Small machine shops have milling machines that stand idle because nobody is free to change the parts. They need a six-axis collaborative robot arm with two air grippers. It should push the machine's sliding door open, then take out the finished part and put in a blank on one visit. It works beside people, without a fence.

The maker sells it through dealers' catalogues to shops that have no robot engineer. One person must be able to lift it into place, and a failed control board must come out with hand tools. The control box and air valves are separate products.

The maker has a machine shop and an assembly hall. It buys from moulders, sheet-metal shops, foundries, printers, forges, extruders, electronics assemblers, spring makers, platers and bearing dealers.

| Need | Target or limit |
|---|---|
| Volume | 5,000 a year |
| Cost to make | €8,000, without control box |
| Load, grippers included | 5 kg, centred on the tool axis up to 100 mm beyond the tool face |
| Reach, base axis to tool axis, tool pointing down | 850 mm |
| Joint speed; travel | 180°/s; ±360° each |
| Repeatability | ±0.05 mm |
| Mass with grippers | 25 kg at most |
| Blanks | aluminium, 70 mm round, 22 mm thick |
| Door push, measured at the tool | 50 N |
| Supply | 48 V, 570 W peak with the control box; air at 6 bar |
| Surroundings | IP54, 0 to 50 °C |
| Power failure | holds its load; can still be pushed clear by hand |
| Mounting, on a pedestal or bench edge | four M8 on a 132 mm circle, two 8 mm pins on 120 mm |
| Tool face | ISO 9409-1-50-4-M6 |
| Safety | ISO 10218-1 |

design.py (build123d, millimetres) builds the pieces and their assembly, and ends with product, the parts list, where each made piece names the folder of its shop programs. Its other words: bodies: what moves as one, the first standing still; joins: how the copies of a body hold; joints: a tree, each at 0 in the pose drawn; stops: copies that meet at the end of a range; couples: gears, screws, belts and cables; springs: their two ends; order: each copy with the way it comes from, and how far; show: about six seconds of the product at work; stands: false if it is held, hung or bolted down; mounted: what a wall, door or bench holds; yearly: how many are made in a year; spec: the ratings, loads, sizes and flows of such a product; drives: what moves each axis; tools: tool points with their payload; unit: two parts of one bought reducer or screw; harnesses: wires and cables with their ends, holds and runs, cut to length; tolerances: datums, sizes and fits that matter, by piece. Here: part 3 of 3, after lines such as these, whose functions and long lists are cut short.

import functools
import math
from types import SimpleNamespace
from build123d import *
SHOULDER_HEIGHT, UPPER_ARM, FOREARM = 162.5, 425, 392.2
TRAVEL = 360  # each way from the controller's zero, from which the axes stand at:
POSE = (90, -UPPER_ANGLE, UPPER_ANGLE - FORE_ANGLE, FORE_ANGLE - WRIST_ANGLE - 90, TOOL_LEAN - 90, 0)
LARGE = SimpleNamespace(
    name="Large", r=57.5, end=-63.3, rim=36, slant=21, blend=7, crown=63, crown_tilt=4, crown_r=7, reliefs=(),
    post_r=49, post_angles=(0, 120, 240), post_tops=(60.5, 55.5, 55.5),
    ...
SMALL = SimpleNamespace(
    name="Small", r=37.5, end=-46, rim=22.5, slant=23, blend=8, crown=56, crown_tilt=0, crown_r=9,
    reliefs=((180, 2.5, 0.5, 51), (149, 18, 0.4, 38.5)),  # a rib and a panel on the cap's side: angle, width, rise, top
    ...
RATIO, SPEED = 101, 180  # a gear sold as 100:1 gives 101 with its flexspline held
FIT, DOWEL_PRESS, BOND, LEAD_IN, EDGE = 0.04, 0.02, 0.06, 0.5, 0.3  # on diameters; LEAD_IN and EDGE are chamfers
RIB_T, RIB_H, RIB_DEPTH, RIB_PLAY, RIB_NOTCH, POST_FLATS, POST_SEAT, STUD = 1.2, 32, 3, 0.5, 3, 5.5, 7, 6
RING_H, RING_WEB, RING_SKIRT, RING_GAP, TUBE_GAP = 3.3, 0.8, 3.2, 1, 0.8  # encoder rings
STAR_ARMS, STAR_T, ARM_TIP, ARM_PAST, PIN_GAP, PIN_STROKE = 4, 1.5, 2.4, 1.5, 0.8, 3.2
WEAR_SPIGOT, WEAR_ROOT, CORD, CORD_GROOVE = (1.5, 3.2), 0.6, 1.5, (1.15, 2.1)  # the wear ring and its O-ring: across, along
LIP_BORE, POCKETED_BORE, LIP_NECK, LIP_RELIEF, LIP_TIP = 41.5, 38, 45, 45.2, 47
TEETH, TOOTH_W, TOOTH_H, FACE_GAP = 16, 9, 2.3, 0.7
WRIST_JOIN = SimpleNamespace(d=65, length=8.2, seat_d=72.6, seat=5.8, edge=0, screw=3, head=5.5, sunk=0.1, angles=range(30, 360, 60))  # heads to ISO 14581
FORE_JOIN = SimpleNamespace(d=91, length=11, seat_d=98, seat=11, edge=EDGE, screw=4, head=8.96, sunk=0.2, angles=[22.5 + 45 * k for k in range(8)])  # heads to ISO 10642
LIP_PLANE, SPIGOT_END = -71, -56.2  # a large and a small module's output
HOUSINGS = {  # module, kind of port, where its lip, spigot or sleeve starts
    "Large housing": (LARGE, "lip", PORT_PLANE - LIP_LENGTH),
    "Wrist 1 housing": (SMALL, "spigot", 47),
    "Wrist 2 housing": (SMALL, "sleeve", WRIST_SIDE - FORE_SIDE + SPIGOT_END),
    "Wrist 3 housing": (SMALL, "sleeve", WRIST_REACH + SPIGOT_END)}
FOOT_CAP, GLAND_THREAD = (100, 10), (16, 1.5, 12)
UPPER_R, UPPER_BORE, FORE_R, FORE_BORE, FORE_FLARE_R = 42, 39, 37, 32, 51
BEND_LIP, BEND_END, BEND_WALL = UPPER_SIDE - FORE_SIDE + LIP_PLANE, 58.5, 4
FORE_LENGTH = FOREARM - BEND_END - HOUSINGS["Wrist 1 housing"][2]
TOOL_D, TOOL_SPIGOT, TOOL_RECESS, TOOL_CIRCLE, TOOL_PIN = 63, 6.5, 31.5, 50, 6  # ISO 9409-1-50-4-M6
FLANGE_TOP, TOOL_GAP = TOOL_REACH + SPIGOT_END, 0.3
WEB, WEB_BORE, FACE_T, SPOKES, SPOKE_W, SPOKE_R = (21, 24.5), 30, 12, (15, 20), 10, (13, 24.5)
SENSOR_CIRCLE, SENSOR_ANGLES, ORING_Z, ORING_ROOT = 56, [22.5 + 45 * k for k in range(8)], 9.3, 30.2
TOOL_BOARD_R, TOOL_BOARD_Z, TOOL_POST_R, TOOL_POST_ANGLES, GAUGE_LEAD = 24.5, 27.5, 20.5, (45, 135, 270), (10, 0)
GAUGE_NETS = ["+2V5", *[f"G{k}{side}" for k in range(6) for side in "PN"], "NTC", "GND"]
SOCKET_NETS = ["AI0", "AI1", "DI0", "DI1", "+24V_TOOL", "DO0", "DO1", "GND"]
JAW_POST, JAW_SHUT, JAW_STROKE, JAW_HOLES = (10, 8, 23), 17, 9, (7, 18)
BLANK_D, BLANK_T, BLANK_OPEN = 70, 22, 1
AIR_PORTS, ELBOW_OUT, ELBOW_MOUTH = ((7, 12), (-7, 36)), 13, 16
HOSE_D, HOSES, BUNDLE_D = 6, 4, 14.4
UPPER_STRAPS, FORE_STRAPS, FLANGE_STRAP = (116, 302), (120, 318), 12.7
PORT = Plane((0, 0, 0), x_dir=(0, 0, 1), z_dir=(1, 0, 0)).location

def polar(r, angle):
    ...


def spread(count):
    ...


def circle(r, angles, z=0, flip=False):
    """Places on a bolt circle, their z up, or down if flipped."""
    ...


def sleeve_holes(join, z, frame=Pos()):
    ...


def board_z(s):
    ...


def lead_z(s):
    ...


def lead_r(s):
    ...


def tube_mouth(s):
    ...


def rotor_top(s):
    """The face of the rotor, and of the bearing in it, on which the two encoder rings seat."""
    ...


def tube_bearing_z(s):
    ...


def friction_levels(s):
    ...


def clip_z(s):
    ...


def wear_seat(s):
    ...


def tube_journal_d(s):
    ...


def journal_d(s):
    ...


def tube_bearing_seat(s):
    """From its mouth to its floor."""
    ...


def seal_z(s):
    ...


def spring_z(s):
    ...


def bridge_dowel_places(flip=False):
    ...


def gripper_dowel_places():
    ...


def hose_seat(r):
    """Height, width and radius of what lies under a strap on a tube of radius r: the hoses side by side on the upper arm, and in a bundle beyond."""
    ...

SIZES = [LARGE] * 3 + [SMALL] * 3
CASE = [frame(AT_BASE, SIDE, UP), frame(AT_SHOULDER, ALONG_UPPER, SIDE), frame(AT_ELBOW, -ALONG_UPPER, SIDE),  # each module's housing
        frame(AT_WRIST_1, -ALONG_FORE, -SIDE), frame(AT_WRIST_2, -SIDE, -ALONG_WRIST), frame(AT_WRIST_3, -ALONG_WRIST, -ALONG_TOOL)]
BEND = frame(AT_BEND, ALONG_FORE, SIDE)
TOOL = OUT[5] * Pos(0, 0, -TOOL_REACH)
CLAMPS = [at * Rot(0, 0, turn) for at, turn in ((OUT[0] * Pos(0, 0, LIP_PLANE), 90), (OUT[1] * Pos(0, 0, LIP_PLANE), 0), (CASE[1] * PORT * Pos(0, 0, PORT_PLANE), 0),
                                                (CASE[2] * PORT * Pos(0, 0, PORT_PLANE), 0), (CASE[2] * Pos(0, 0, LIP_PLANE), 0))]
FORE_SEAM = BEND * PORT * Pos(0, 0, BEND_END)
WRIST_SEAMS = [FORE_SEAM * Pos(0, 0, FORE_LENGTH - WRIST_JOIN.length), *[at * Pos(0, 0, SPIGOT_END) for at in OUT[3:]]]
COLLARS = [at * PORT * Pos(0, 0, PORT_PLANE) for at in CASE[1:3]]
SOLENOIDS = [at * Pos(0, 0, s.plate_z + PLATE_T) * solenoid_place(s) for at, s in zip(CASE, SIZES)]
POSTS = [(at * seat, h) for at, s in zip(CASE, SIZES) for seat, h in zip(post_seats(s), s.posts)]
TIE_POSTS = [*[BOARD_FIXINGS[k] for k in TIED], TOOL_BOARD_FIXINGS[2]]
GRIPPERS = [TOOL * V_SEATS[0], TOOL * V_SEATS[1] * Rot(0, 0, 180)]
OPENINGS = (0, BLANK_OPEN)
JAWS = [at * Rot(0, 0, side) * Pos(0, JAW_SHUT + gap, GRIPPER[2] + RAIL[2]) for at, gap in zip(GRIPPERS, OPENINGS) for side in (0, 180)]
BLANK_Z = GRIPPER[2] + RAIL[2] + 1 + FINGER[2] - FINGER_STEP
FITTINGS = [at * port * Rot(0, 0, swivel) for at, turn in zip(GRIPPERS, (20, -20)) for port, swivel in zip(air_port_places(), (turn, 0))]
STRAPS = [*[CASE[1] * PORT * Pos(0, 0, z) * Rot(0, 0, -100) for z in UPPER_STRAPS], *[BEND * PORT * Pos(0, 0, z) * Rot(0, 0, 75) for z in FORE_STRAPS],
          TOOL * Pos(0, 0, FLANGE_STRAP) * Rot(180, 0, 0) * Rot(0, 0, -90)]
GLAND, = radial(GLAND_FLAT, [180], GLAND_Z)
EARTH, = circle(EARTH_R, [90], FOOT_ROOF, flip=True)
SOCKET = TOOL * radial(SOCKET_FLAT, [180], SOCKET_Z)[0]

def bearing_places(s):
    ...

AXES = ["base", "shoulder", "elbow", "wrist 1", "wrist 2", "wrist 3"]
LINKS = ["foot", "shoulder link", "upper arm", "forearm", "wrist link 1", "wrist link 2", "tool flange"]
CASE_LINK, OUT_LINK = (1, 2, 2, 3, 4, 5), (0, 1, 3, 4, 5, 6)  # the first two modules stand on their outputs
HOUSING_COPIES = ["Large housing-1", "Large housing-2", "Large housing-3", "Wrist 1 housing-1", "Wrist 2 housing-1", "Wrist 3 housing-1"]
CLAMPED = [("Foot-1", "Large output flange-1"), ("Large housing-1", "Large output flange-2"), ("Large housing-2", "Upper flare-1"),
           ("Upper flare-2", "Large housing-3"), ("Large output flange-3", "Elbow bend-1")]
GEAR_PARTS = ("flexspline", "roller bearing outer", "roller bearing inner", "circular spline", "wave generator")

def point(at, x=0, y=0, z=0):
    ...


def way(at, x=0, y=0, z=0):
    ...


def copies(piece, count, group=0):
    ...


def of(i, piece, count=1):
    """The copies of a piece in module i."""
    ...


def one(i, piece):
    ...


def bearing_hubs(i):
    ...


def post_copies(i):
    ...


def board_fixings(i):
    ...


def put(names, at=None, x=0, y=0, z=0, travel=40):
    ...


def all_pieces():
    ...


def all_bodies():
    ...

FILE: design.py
def all_joins():
    joins = [["Gauge foil-1", "Sensor flange-1", "glue"], ["Adapter dowel-1", "Adapter-1", "press"], ["Forearm flare-1", "Elbow bend-1", "glue"],
             *[[flare, "Upper tube-1", "weld"] for flare in copies("Upper flare", 2)], ["Forearm flare-1", "Forearm tube-1", "weld"],
             *[[dowel, "Adapter-1", "press"] for dowel in copies("Bracket dowel", 2)], *[[dowel, "Gripper bracket-1", "press"] for dowel in copies("Gripper dowel", 4)],
             ["Foot sealing cap-1", "Foot-1", "press"], ["Forearm flat ring-1", "Elbow bend-1", "press"], ["Flange strap-1", "Flange housing-1", "tie"],
             *[[strap, "Upper tube-1", "tie"] for strap in copies("Upper arm strap", 2)], *[[strap, "Forearm tube-1", "tie"] for strap in copies("Forearm strap", 2)],
             *[[f"Upper arm strap-{n}", f"Upper flare-{n}", "tie"] for n in (1, 2)], ["Forearm strap-1", "Forearm flare-1", "tie"],  # these lie over the seams
             *[[f"Small flat ring-{k}", seat, "press"] for k, seat in enumerate((*HOUSING_COPIES[4:], "Flange housing-1"), 2)]]  # the first lies captive, its lip in the forearm tube's groove
    for k, pair in enumerate(CLAMPED):
        joins += [[f"{half} clamp half-{k + 1}", piece, "clamp"] for half in ("Plain", "Tapped") for piece in pair]
    for i in range(6):
        case, shaft = HOUSING_COPIES[i], one(i, "rotor shaft")
        end, = bearing_hubs(i) or [shaft]
        joins += [[one(i, "stator"), case, "glue"], [of(i, "bearing outer", 2)[0], case, "glue"],
                  [one(i, "rotor"), shaft, "glue"], [one(i, "wave generator"), shaft, "press"], [one(i, "snap ring"), shaft, "snap"],
                  *[[hub, shaft, "glue"] for hub in bearing_hubs(i)], [one(i, "tube bearing outer"), end, "glue"],
                  [one(i, "motor encoder ring"), end, "glue"], *[[ring, shaft, "press"] for ring in of(i, "bearing inner", 2)],
                  [one(i, "shaft seal"), one(i, "seal plate"), "press"], [one(i, "wire tube"), one(i, "output flange"), "press"],
                  [one(i, "grommet"), one(i, "output flange"), "press"], [one(i, "output encoder ring"), one(i, "wire tube"), "glue"],
                  *[[dowel, case, "press"] for dowel in (f"Gear dowel-{i + 1}", *of(i, "board dowel", 2))]]
    return joins


def all_joints():
    # The axes have their full ranges. The controller stops the elbow 140 degrees from straight, to leave room for a hand; the arm meets itself at about 160.
    # The wave spring pinches the brake star between two keyed bronze washers, which run dry (friction 0.15 to 0.3). It slips at 160 to 330 N m at a large joint
    # and 30 to 60 at a small one: over the drive's peak, under the gear's momentary torque. Each clutch is run in, and its slip torque tested.
    joints = []
    for i, axis in enumerate(AXES):
        along, link = way(CASE[i], z=1 if i < 3 else -1), LINKS[CASE_LINK[i]]
        joints += [{"name": axis, "type": "hinge", "on": LINKS[i], "moves": LINKS[i + 1], "at": point(CASE[i]), "axis": along, "range": [-TRAVEL - POSE[i], TRAVEL - POSE[i]]},
                   {"name": f"{axis} rotor", "type": "hinge", "on": link, "moves": f"{axis} rotor", "at": point(CASE[i]), "axis": along},
                   {"name": f"{axis} slip clutch", "type": "hinge", "on": f"{axis} rotor", "moves": f"{axis} brake star", "at": point(CASE[i], z=SIZES[i].star_z), "axis": along,
                    "holds_by": [of(i, "friction washer", 2)[0], one(i, "brake star")]},
                   {"name": f"{axis} brake", "type": "slide", "on": link, "moves": f"{axis} brake pin", "at": point(SOLENOIDS[i]), "axis": way(CASE[i], z=-1),
                    "range": [0, PIN_STROKE], "holds_by": [one(i, "brake solenoid"), one(i, "brake pin")]}]
    for k, at in enumerate(JAWS):
        gap = OPENINGS[k // 2]
        joints.append({"name": f"gripper {k // 2 + 1}" + " second jaw" * (k % 2), "type": "slide", "on": LINKS[6], "moves": f"jaw {k + 1}",
                       "at": point(at), "axis": way(at, y=1), "range": [-gap, JAW_STROKE - gap], **({"after": {"blank": 30}} if gap else {})})
    return joints + [{"name": "blank", "type": "slide", "on": LINKS[6], "moves": "blank", "at": point(GRIPPERS[1], z=BLANK_Z), "axis": way(GRIPPERS[1], z=1), "range": [0, 30], "comes_out": True,
                      "holds_by": ["Finger-3", "Blank-1"]}]

def all_tolerances():
    def fit(r, z, size="H7", at=Pos(), **more):
        return {"at": point(at, r, 0, z), "size": size, "ra": 0.8, **more}

    def level(r, z, place=0.05, angle=0):
        return {"at": point(Rot(0, 0, angle), r, 0, z), "place": place}

    def dowel_holes(places, position):
        return [fit(0, -2, at=at, position=position) for at in places]
    spigot, pin, back = (WRIST_JOIN.d - FIT) / 2, -TOOL_CIRCLE / 2, Rot(0, 0, 180)
    features = {"Sensor flange": [fit(TOOL_RECESS / 2, 3, position=0.025), fit(pin, 3, position=0.025), fit(ORING_ROOT, ORING_Z, "h9"),
                                  *[fit((TOOL_D - FIT) / 2, z, "h7") for z in (3, SPOKES[1] - 2)]],
                "Flange housing": [fit(WRIST_JOIN.d / 2, FLANGE_TOP + 4), fit(TOOL_D / 2, SPOKES[1] - 2), fit(TOOL_D / 2 + TOOL_GAP, ORING_Z, "H8")],
                "Adapter": [fit((TOOL_RECESS - FIT) / 2, 2, "h7", position=0.025), fit(pin, -3, position=0.025), *dowel_holes(bridge_dowel_places(flip=True), 0.025)],
                "Gripper bracket": dowel_holes(bridge_dowel_places() + gripper_dowel_places(), 0.025),
                "Forearm tube": [fit(WRIST_JOIN.d / 2, FORE_LENGTH - 4)], "Forearm flare": [fit((FORE_JOIN.d - BOND) / 2, 5, "h7")],
                "Elbow bend": [fit(FORE_JOIN.d / 2, BEND_END + 5, at=PORT)], "Foot": [fit(FOOT_CAP[0] / 2, 5, "H8")]}
    # The levels set the squeeze of the seams' lips, the brake spring's force, and the gaps of the encoder rings.
    datums = {}
    for name, (s, kind, grey) in HOUSINGS.items():
        port = {"lip": [], "sleeve": [fit(WRIST_JOIN.d / 2, grey + 4, at=PORT)], "spigot": [fit(spigot, grey + 4, "h7", PORT)]}[kind]
        features[name] = [fit(s.gear_d / 2, s.shoulder - 8), fit(s.stator_d / 2, s.stack[0] + 4, at=back), fit(s.bearing[1] / 2, s.bearing_z + 3), *port,
                          *dowel_holes(circle(s.boss_r, s.dowel_angles, s.plate_z), 0.04), fit(wear_seat(s) + CORD_GROOVE[0], s.end + CORD, "H8"),
                          level(s.r - 0.7, s.end), level(s.bearing[1] / 2 - 0.7, s.bearing_z + s.bearing[2]), level(s.boss_r - 2.8, s.plate_z, angle=s.boss_angles[1])]
        datums[name] = [[s.gear_d / 2 - 1, 0, s.shoulder], [s.gear_d / 2, 0, s.shoulder - 8]]
    for s in (LARGE, SMALL):
        n, race, brim, seat = s.name, s.bearing[0] / 2 + 0.3, s.gear_d / 2 - 1.5, tube_bearing_seat(s)[0][0]
        features[f"{n} seal plate"] = [fit((s.gear_d - FIT) / 2, s.shoulder - 1.5, "h7"), fit(s.seal[1] / 2, seal_z(s) + 2, "H8"), level(brim, s.shoulder - s.brim_t, 0.03)]
        features[f"{n} wire tube"] = [fit((s.tube_d + s.press) / 2, s.nose + 4, "js6"), fit(tube_journal_d(s) / 2, rotor_top(s) - 2, "h6"),
                                      level(s.tube_bore / 2 + 0.5, tube_mouth(s) - TUBE_GAP, 0.1)]
        connection = [level(LIP_BORE + 2, LIP_PLANE - TOOTH_H / 2)] if s is LARGE else [fit(spigot, SPIGOT_END + 4, "h7"), level(spigot - 1, SPIGOT_END)]
        features[f"{n} output flange"] = [fit(s.spline_d / 2, s.face + 1.5, "H6"), fit(s.bearing[1] / 2, s.face - 3), fit(s.tube_d / 2, s.nose + 3, "H6"),
                                          level(s.tube_bore / 2 + 0.5, s.nose + 1), *connection]
        features[f"{n} rotor shaft"] = [fit(s.seat_d / 2, s.face + 3, "js5"), *[fit(journal_d(s) / 2, at.position.Z + 3, "js5") for at in bearing_places(s)],
                                        level(s.clip[0] / 2 + 0.2, clip_z(s) + s.clip[1], 0.03), level(s.bearing[0] / 2 - 0.8, s.shaft_end)]
        features[f"{n} thrust ring"] = [level(race, spring_z(s), 0.03)]
        bearing_seat = [fit(seat, rotor_top(s) - 2), level(seat - 0.3, tube_bearing_z(s))]
        if s is LARGE:
            features[f"{n} rotor shaft"] += bearing_seat
        else:
            socket = (s.bearing[0] + FIT) / 2, s.shaft_end - 1
            features[f"{n} bearing hub"] = [*bearing_seat, fit(*socket), fit(s.ring_seat / 2, rotor_top(s) - 2, "h7"), level(seat + 0.7, rotor_top(s))]
            datums[f"{n} bearing hub"] = [[socket[0] - 0.7, 0, s.shaft_end], [socket[0], 0, socket[1]]]
        datums |= {f"{n} rotor shaft": [[race, 0, s.bearing_z], [journal_d(s) / 2, 0, s.bearing_z + 3]], f"{n} thrust ring": [[race, 0, s.bearing_z + s.bearing[2]]],
                   f"{n} seal plate": [[brim, 0, s.shoulder]], f"{n} wire tube": [[s.tube_bore / 2 + 0.5, 0, s.nose + 1]],
                   f"{n} output flange": [[s.spline_d / 2 - 1, 0, s.face], [s.spline_d / 2, 0, s.face + 1.5]]}
    return {name: {"general": "ISO 2768-mK", **({"datums": datums[name]} if name in datums else {}), "features": rows} for name, rows in features.items()}


def module_steps(i):
    s, at, axis = SIZES[i], CASE[i], AXES[i]
    rear, front = map(list, zip(of(i, "bearing outer", 2), of(i, "bearing inner", 2)))
    lower, upper = of(i, "friction washer", 2)
    from_output, from_cap = (functools.partial(put, at=at, z=z, travel=travel) for z, travel in ((-1, 115), (1, 60)))
    return [
        {"group": f"{axis} shaft", "steps": [put(one(i, "rotor shaft")), from_cap(one(i, "rotor"))]},
        {"group": f"{axis} seal", "steps": [put(one(i, "seal plate")), put(one(i, "shaft seal"), at, z=-1, travel=15)]},
        {"group": f"{axis} output", "steps": [put(one(i, "output flange")), from_cap(one(i, "preload washer")), from_cap(one(i, "wire tube")), put(one(i, "grommet"), at, z=-1, travel=15)]},
        {"group": f"{axis} brake", "steps": [put(one(i, "rear plate")), put([one(i, "brake solenoid"), one(i, "brake pin")], at, z=1, travel=15),
                                             put(of(i, "solenoid screw", 2), at, z=-1, travel=15)]},
        {"group": f"{axis} module", "steps": [
            put(HOUSING_COPIES[i]), from_output(f"Gear dowel-{i + 1}"), from_cap(of(i, "board dowel", 2)), from_cap(post_copies(i)),
            from_output(one(i, "stator")), from_output(rear), from_output(f"@{axis} shaft"), from_output(f"@{axis} seal"),
            from_output([one(i, part) for part in GEAR_PARTS]), from_output(of(i, "gear screw", s.bolts)), from_output(front), from_output(f"@{axis} output"),
            from_output(of(i, "output screw", s.out_bolts)), from_output(one(i, "wear ring seal")), from_output(one(i, "wear ring")),
            *map(from_cap, (one(i, "thrust ring"), one(i, "wave spring"), lower, one(i, "brake star"), upper, one(i, "snap ring"), *bearing_hubs(i))),
            from_cap([one(i, "tube bearing outer"), one(i, "tube bearing inner")]), from_cap(f"@{axis} brake"), from_cap(of(i, "board spacer", 4)),
            *[from_cap(one(i, part)) for part in ("motor encoder ring", "output encoder ring", "drive board")], from_cap(board_fixings(i))]}]


def clamp_steps(k):
    at = CLAMPS[k]
    return [put(f"Tapped clamp half-{k + 1}", at, y=-1, travel=90), put(f"Plain clamp half-{k + 1}", at, y=1, travel=90), put(copies("Clamp screw", 2, k), at, y=1, travel=90)]


def radial_steps(piece, join, seam, k=0):
    return [put(screw, at, z=1, travel=20) for screw, at in zip(copies(piece, len(join.angles), k), sleeve_holes(join, 0, seam))]


def gripper_steps(g):
    at = GRIPPERS[g]
    fingers = [step for k in (2 * g, 2 * g + 1) for step in (put(f"Finger-{k + 1}", JAWS[k], y=1), put(copies("Finger screw", 2, k), JAWS[k], y=1))]
    return [put([f"Gripper body-{g + 1}", *copies("Gripper jaw", 2, g)], at, z=1), put(copies("Gripper screw", 2, g), at, z=-1, travel=20),
            put(copies("Air fitting", 2, g), at, y=1), *fingers]


def all_steps():
    wrist_screws = [radial_steps("Wrist screw, thread lock", WRIST_JOIN, seam, k) for k, seam in enumerate(WRIST_SEAMS)]
    caps = [put(names, CASE[i], z=1, travel=60) for i in range(6) for names in (one(i, "cap seal"), one(i, "cap"), copies("Cap screw", 3, i))]
    return [
        *[step for i in range(6) for step in module_steps(i)],
        {"group": "grippers", "steps": [put("Gripper bracket-1"), *[put(copies("Gripper dowel", 2, g), at, z=1) for g, at in enumerate(GRIPPERS)], *gripper_steps(0), *gripper_steps(1)]},
        {"group": "upper weldment", "steps": [put("Upper tube-1"), *[put(f"Upper flare-{k + 1}", at, z=-1) for k, at in enumerate(COLLARS)]]},
        {"group": "forearm weldment", "steps": [put("Forearm flare-1"), put("Forearm tube-1", FORE_SEAM, z=1)]},
        {"group": "forearm", "steps": [put("Elbow bend-1"), put("@forearm weldment", FORE_SEAM, z=1), *radial_steps("Forearm screw, thread lock", FORE_JOIN, FORE_SEAM)]},
        {"group": "sensor", "steps": [put("Sensor flange-1"), put("Gauge foil-1", TOOL, z=1), put("Sensor seal-1", TOOL, z=-1)]},
        {"group": "tool flange", "steps": [put("Flange housing-1"), put("@sensor", TOOL, z=-1), put(copies("Sensor screw", 8), TOOL, z=1), put(copies("Tool board spacer", 3), TOOL, z=1),
                                           put("Tool board-1", TOOL, z=1), put([*copies("Tool board screw", 2), "Tool tie post-1"], TOOL, z=1), put("Tool socket-1", SOCKET, z=1)]},
        {"group": "adapter", "steps": [put("Adapter-1"), put("Adapter dowel-1", TOOL, z=1), put(copies("Bracket dowel", 2), TOOL, z=-1)]},
        put("Foot-1"), put("Cable gland-1", GLAND, z=1), put("Earth washer-1", EARTH, z=1, travel=90), put("Earth screw-1", EARTH, z=1, travel=90),  # over the earth wire's lug
        put("@base module", CASE[0], z=1), *clamp_steps(0), put("Foot sealing cap-1", Pos(), z=-1),
        put("@shoulder module", CASE[1], z=1), *clamp_steps(1), put("@upper weldment", CASE[1], x=1), *clamp_steps(2),
        put("@elbow module", CASE[2], x=-1), *clamp_steps(3), put("@forearm", CASE[2], z=-1), *clamp_steps(4),
        *[step for i in (3, 4, 5) for step in (put(f"@{AXES[i]} module", CASE[i], x=-1), *wrist_screws[i - 3])], put("@tool flange", TOOL, z=-1), *wrist_screws[3],
        {"put": [*copies("Large flat ring", 5), "Forearm flat ring-1", *copies("Small flat ring", 4)], "in_place": "opened"},  # closed rings, stretched over the housings
        *caps,
        put("@adapter", TOOL, z=-1), put(copies("Adapter screw", 4), TOOL, z=-1, travel=60), put("@grippers", TOOL, z=-1),
        put(copies("Bracket screw", 2), TOOL, z=-1, travel=120), put("Door bar-1", TOOL, y=-1), put("Adapter screw-5", TOOL, y=-1),
        {"put": [*copies("Upper arm strap", 2), *copies("Forearm strap", 2), "Flange strap-1"], "in_place": "tied"}, put("Blank-1", GRIPPERS[1], z=1)]


# Supply: 48 V, 10 A from the control box. Its two-channel stop circuit lets the motors halt the arm, and then cuts this rail, which drops the brake pins.
# Two ready-made leads pass from board to board, each a pair twisted from plug to plug: the supply, and the RS-485 bus.
# The elbow's board feeds the wrists from J7, behind a 3.15 A fuse; on the other two large boards J7 stays free.
# Each drive board makes 12 V, 1 A for gate drivers and brake, and 3.3 V, 0.6 A for processor and encoder readers, which sit on its underside.
# Motors: six-transistor bridge, plug J5. Brakes: low-side switch, plug J6; without power the spring sets the pin.
# Each joint has two channels. A second processor, with its own 3.3 V, encoder reader, current amplifiers and transceiver, checks the first and is checked by it.
# It switches the 12 V of gate drivers and brake, so either can stop the joint. Each sends its own numbered and checksummed telegrams, which the control box compares.
# The tool board makes 24 V, 0.6 A for the tool socket (J3), switched and limited by an electronic fuse, and 2.5 V for the force gauges (J2).
POWER_WIRES = [(18, 8), (18, 7), (18, 5), (22, 2.5), (24, 2), (24, 1.2), (24, 0.4)]  # gauge, amps
LEAD_LENGTHS = {"Power": (260, 272, 450, 684, 226, 198, 174), "Bus": (282, 252, 450, 679, 226, 192, 174)}  # from tie to tie
# socket: the cap post along which its lead is tied (None: the tie post), the post's flat, the tie's height, and the tail's length to the plug
TIES = {"Large": dict(J1=(1, 240, 48, 29), J2=(None, 300, 45.5, 60), J3=(1, 120, 47, 31), J4=(None, 240, 41, 55), J7=(1, 240, 48, 21)),
        "Small": dict(J1=(0, 120, 44, 23), J2=(0, 240, 42.5, 19), J3=(1, 180, 44, 22), J4=(2, 120, 42.5, 19)),
        "Tool": dict(J1=(None, 120, 41.5, 19), J4=(None, 240, 37.5, 19))}
UNIT_LENGTHS = {"Large": dict(J5=120, J6=29), "Small": dict(J5=90, J6=30)}
BASE_LOOP, ELBOW_LOOP, WRIST_LOOP = 1480, 780, 1330
HOSE_LEANS = (-0.2, 0), (0.2, 0), (-0.2, 0.35), (0.38, 0.19), (-0.29, 0.03)
WRIST_LAY = [[-20, 20, 715], [-28, 45, 775], [-65, 15, 1020], [-81, 7, 1110], [-80, 60, 1150], [-71, 127, 1110], [-50, 175, 1020], [15, 195, 765], [105, 195, 660]]
HOSE_FANS, HOSE_TAILS = (99, 88), (88, 66, 92, 63)  # from the bundle to the upper arm's straps, and back; from the flange's strap to the ports


def notch_point(i, z, aside=0):
    s = SIZES[i]
    return point(CASE[i] * Rot(0, 0, s.notch[2]), s.cup_r + 3.5, aside, z)


def port_way(i, power):
    """From over the board's notch down to the side port."""
    s = SIZES[i]
    aside = 5 if power else 1 if s is LARGE else -6
    return [notch_point(i, board_z(s) + 3, aside), notch_point(i, s.plate_z - 2, aside), point(CASE[i], s.cup_r + 7, aside + 6 * (s is LARGE), 6)]


def tube_way(i, power):
    """A loose turn down the wire tube, as slack for the axis's twist."""
    s, quarters = SIZES[i], 4
    low, high = s.nose + 6, tube_mouth(s) + 4
    return [point(CASE[i], *polar(s.tube_bore / 4, 90 * n + (90 if power else 270)), low + (high - low) * n / quarters) for n in range(quarters, -1, -1)]


def board_side(i, power, through_tube):
    """A lead's plug on board i, its tie, the tail between them, and its way on from the tie."""
    if i == 6:
        at, ref, board, size = TOOL, "J1" if power else "J4", "Tool board-1", "Tool"
    else:
        ref = (("J4", "J2"), ("J3", "J7" if AXES[i] == "elbow" else "J1"))[through_tube][power]
        at, board, size = CASE[i], one(i, "drive board"), SIZES[i].name
    post, flat, z, tail = TIES[size][ref]
    if post is None:
        name, foot = ("Tool tie post-1", TIE_POSTS[3]) if i == 6 else (f"Tie post-{i + 1}", TIE_POSTS[i])
    else:
        name, foot = post_copies(i)[post], POSTS[3 * i + post][0]
    beside = foot * Rot(0, 0, flat) * Pos(POST_FLATS / 2 + (2.1 if power and i < 3 else 1.6), 0, z - (at.inverse() * foot).position.Z)
    plug = {"board": board, "ref": ref, "keyed": "no key: like sockets of a board are wired in parallel"}
    tie = {"tie": name, "at": point(beside), "along": way(at, z=1)}
    return plug, tie, tail, [point(beside, 2.5, 0, -6), *([] if i == 6 else tube_way(i, power) if through_tube else port_way(i, power))]


def lead_wires(k, power, first, second, skip=0):
    size, amps = POWER_WIRES[k] if power else (26, 0.05)
    nets = (("+48V_WRIST>" * (k == 3) + "+48V", "red"), ("GND", "black")) if power else (("BUS_A", "white"), ("BUS_B", "green"))
    return [[net, f"{first}.{n + skip}", f"{second}.{n}", f"AWG{size} PTFE flex {colour}", amps] for n, (net, colour) in enumerate(nets, 1)]


def link_lead(k, kind):
    """Lead k goes to drive board k from the one before, the last to the tool board. It is threaded with its plugs on, before the next link closes the way."""
    power = kind == "Power"
    (plug_a, tie_a, tail_a, way_a), (plug_b, tie_b, tail_b, way_b) = board_side(k - 1, power, k > 2), board_side(k, power, k < 2)
    aside = 4 if power else -4
    between = {2: [point(CASE[1], UPPER_ARM / 2, 0, aside)], 3: [point(BEND, 12, aside, 15), point(BEND, 70, aside), point(CASE[3], 70, aside)]}.get(k, [])
    if k < 6:
        step, later_a, later_b = f"@{AXES[k - 1]} module", {}, {"after": f"@{AXES[k]} module"}
    else:  # it comes with the tool flange
        step, later_a, later_b = "Tool socket-1", {"after": "@tool flange"}, {}
    return {"name": f"{kind} lead {k}", "after": step, "ends": {"in": plug_a | later_a, "out": plug_b | later_b},
            "holds": {"first tie": tie_a | later_a, "second tie": tie_b | later_b}, "wires": lead_wires(k, power, "in", "out"),
            "runs": [{"via": ["in", tail_a, "first tie", LEAD_LENGTHS[kind][k], *way_a, *between, *way_b[::-1], "second tie", tail_b, "out"], "cover": "twisted"}]}


def base_harness():
    """The cable's screen ends all round in the gland; its two bus cores are a twisted pair."""
    ends = {"box": {"by": "open", "at": point(GLAND, 11, 0, 190), "out": way(GLAND, z=-1)}, "in": {"by": "strip", "at": point(GLAND, z=-35), "along": way(GLAND, z=-1)},
            "earth": {"on": "Earth screw-1", "by": "ring M4", "at": point(EARTH), "out": [-0.5, -0.866, 0], "row": way(EARTH, z=1)}}
    holds = {"gland": {"by": "Cable gland-1", "at": point(GLAND, z=15), "along": way(GLAND, z=-1)}}
    runs, wires = [["box", 176, "gland", 50, "in"], ["in", 85, "earth"]], [["PE", "in.5", "earth.1", "1 mm2 green-yellow"]]
    for kind in LEAD_LENGTHS:
        power, name = kind == "Power", kind.lower()
        plug, holds[f"{name} tie"], tail, onward = board_side(0, power, True)
        ends[name] = plug | {"fitted_in_place": True}
        runs.append({"via": ["in", LEAD_LENGTHS[kind][0], *onward[::-1], f"{name} tie", tail, name], "cover": "twisted"})
        wires += lead_wires(0, power, "in", name, 0 if power else 2)
    cores = [("+48V", "red", 8), ("GND", "black", 8), ("BUS_A", "white 0.14 mm2", 0.05), ("BUS_B", "green 0.14 mm2", 0.05), ("PE", "green-yellow", 0)]
    return {"name": "Base cable", "after": "@base module", "ends": ends, "holds": holds, "runs": runs, "wires": wires,
            "cables": [{"kind": "5x1 screened robot cable", "d": 8, "from": "box", "to": "in", "cores": [[net, str(n), str(n), colour, amps] for n, (net, colour, amps) in enumerate(cores, 1)]}]}


def module_harnesses(i):
    s, at, board = SIZES[i], CASE[i], one(i, "drive board")
    size, amps, pitch, aside = ("AWG16 PTFE", 9.5, 2.1, -5) if s is LARGE else ("AWG22 PTFE", 2.5, 1.3, -1)
    lengths, high = UNIT_LENGTHS[s.name], min(board_z(s) + 21, s.crown - 6)
    motor_way = [point(at, s.cup_r + 3, 0, lead_z(s) + 2), notch_point(i, s.plate_z - 1, aside), notch_point(i, board_z(s) + 8, aside), point(at, s.r / 3, s.plugs["J5"][1] * 0.6, high)]
    return [{"name": f"{AXES[i].capitalize()} motor leads", "after": board, "runs": [["motor", lengths["J5"], *motor_way, "board"]],
             "ends": {"motor": {"on": one(i, "stator"), "by": "lead", "at": point(at, lead_r(s), 0, lead_z(s)), "out": way(at, x=1), "row": way(at, y=1), "pitch": pitch},
                      "board": {"board": board, "ref": "J5"}},
             "wires": [[phase, f"motor.{n}", f"board.{n}", f"{size} {colour}", amps] for n, (phase, colour) in enumerate(zip("UVW", ("brown", "yellow", "blue")), 1)]},
            {"name": f"{AXES[i].capitalize()} brake leads", "after": board, "runs": [["coil", lengths["J6"], "board"]],
             "ends": {"coil": {"on": one(i, "brake solenoid"), "by": "lead", "at": point(SOLENOIDS[i], -3, -3, s.solenoid[2]), "out": way(at, z=1), "row": way(SOLENOIDS[i], x=1), "pitch": 1.5},
                      "board": {"board": board, "ref": "J6"}},
             "wires": [["+12V_DRIVE", "coil.1", "board.1", "AWG26 PTFE red", 0.17], ["BRAKE", "coil.2", "board.2", "AWG26 PTFE black", 0.17]]}]


def flange_harness(name, piece, at, ref, nets, size, length):
    colours = ("white", "brown", "green", "yellow", "grey", "pink", "blue", "red") * 2
    pins = {str(n): point(at, *polar(1 + len(nets) / 25, a)) for n, a in enumerate(spread(len(nets)), 1)}
    return {"name": name, "after": "Tool socket-1", "runs": [["unit", length, "board"]],
            "ends": {"unit": {"on": piece, "by": "lead", "at": point(at), "out": way(at, z=1), "pins": pins},
                     "board": {"board": "Tool board-1", "ref": ref, "fitted_in_place": True}},
            "wires": [[net, f"unit.{n}", f"board.{n}", f"{size} {colour}", 0.6 if ref == "J3" else 0.02] for n, (net, colour) in enumerate(zip(nets, colours), 1)]}


def strap_hold(n, lean=(0, 0)):
    """The soft strap lets the hoses lean, outward and sideways, toward their loop."""
    name = [*copies("Upper arm strap", 2), *copies("Forearm strap", 2), "Flange strap-1"][n]
    seat = hose_seat((UPPER_R, FORE_R, SMALL.r)[n // 2])[2]
    return {"by": name, "at": point(STRAPS[n], seat), "along": way(STRAPS[n], *lean, 1), "row": way(STRAPS[n], y=1)}


def air_hoses():
    """From the valves, which stand still below the foot, under five straps, to the grippers' ports. They lie side by side on the upper arm, and are tied into a bundle
    before and after it, with a service loop at base, elbow and wrist. The first loop hangs beside the pedestal, and the last stands over the wrists. Their far ends"""
    holds = {"shoulder tie": {"at": [19, 84, 235], "along": [-0.44, 0, 0.8]}, "elbow tie": {"at": [-203, 127, 486], "along": [-0.3, 0.45, 0.9]},
             **{f"strap {n + 1}": strap_hold(n, lean) for n, lean in enumerate(HOSE_LEANS)}}
    base_loop = [[-170, 0, -300], [0, 95, -510], [90, 100, -300], [95, 100, -60], [90, 100, 95], [70, 100, 175]]
    elbow_loop = [[-225, 180, 545], [-290, 240, 565], [-360, 200, 555], [-360, 120, 545], [-300, 45, 535]]
    ends, cables = {"valves": {"by": "open", "at": [-210, -10, -40], "out": [0.3, -0.2, -1]}}, []
    runs = [{"via": ["valves", BASE_LOOP, *base_loop, "shoulder tie"], "cover": "ties"},
            ["shoulder tie", HOSE_FANS[0], "strap 1"], ["strap 2", HOSE_FANS[1], "elbow tie"],
            {"via": ["strap 1", UPPER_STRAPS[1] - UPPER_STRAPS[0] + 0.5, "strap 2"], "cover": "bonded"},
            {"via": ["elbow tie", ELBOW_LOOP, *elbow_loop, "strap 3", FORE_STRAPS[1] - FORE_STRAPS[0] + 2, "strap 4", WRIST_LOOP, *WRIST_LAY, "strap 5"], "cover": "ties"}]
    for k, fitting in enumerate((1, 0, 3, 2)):
        port = f"port {k + 1}"
        ends[port] = {"on": f"Air fitting-{fitting + 1}", "by": "fitting", "at": point(FITTINGS[fitting], 0, ELBOW_MOUTH, ELBOW_OUT), "out": way(FITTINGS[fitting], y=1)}
        cables.append({"kind": "blue PU hose 6x4", "d": HOSE_D, "from": "valves", "to": port})
        runs.append(["strap 5", HOSE_TAILS[k], port])
    return {"name": "Air hoses", "ends": ends, "holds": holds, "cables": cables, "runs": runs}


def all_harnesses():
    return [base_harness(), *[link_lead(k, kind) for k in range(1, 7) for kind in LEAD_LENGTHS], *[harness for i in range(6) for harness in module_harnesses(i)],
            flange_harness("Gauge leads", "Gauge foil-1", TOOL * Pos(*GAUGE_LEAD, SPOKES[1] + 0.3), "J2", GAUGE_NETS, "AWG32 PTFE", 27),
            flange_harness("Socket leads", "Tool socket-1", SOCKET * Pos(0, 0, -5) * Rot(180, 0, 0), "J3", SOCKET_NETS, "AWG28 PTFE", 22),
            air_hoses()]


product = {
    "name": "Six-axis collaborative robot arm with two air grippers",
    "yearly": 5000,
    "pieces": all_pieces(),
    "bodies": all_bodies(),
    "joins": all_joins(),
    "joints": all_joints(),
    "stops": [*[{"joint": f"{axis} brake", "at": at, "between": [one(i, "brake pin"), one(i, "brake solenoid")]} for i, axis in enumerate(AXES) for at in (0, PIN_STROKE)],
              *[{"joint": f"gripper {g + 1}", "at": at - gap, "between": [f"Gripper jaw-{2 * g + 1}", f"Gripper body-{g + 1}"]} for g, gap in enumerate(OPENINGS) for at in (0, JAW_STROKE)]],
    "springs": [{"copy": one(i, "wave spring"), "from": [f"{axis} rotor", point(CASE[i], z=spring_z(SIZES[i]))], "to": [f"{axis} rotor", point(CASE[i], z=friction_levels(SIZES[i])[0])]}
                for i, axis in enumerate(AXES)],
    "couples": [*[{"follows": f"{axis} rotor", "drive": axis, "ratio": -RATIO if i < 2 else RATIO, "between": [one(i, "wave generator"), one(i, "circular spline")], "unit": True} for i, axis in enumerate(AXES)],
                *[{"follows": f"gripper {g + 1} second jaw", "drive": f"gripper {g + 1}", "ratio": 1, "between": copies("Gripper jaw", 2, g)[::-1], "unit": True} for g in range(2)]],
    "drives": [*[{"joint": axis, "by": [one(i, "stator"), one(i, "rotor")], "rated": SIZES[i].rated, "peak": SIZES[i].peak, "speed": SPEED, "brake": True} for i, axis in enumerate(AXES)],
               *[{"joint": f"gripper {g + 1}", "by": [f"Gripper body-{g + 1}", f"Gripper jaw-{2 * g + 1}"], "rated": 84, "peak": 100, "speed": 50} for g in range(2)]],
    "tools": [{"on": "Sensor flange-1", "at": point(TOOL), "payload_kg": 5}],
    "tolerances": all_tolerances(),
    "order": all_steps(),
    "harnesses": all_harnesses(),
    "show": [{"move": {"base": 35, "shoulder": 40, "elbow": -5, "wrist 1": 16, "gripper 1": JAW_STROKE}, "seconds": 1.5},
             {"move": {"shoulder": 48, "elbow": -3, "wrist 1": 6}, "seconds": 0.6},
             {"move": {"gripper 1": BLANK_OPEN}, "seconds": 0.3},
             {"move": {"shoulder": 40, "elbow": -5, "wrist 1": 16, "wrist 3": 180}, "seconds": 1.3},
             {"move": {"shoulder": 48, "elbow": -3, "wrist 1": 6}, "seconds": 0.6},
             {"move": {"gripper 2": JAW_STROKE - BLANK_OPEN}, "seconds": 0.3},
             {"move": {"gripper 2": 0}, "seconds": 0.2},
             {"move": {"base": -30, "shoulder": 10, "elbow": -25, "wrist 1": 0, "wrist 2": 40, "wrist 3": 60}, "seconds": 1.4},
             {"move": {"base": 0, "shoulder": 0, "elbow": 0, "wrist 2": 0, "wrist 3": 0, "gripper 1": 0}, "seconds": 1}],
    "stands": False,
    "mounted": ["Foot-1"],
    "spec": {"grams": 22000, "volts": 48, "watts": 570, "ip": 54, "celsius": [0, 50], "mates": [["Foot-1", "PCD 132"], ["Sensor flange-1", "PCD 50"]]},
}
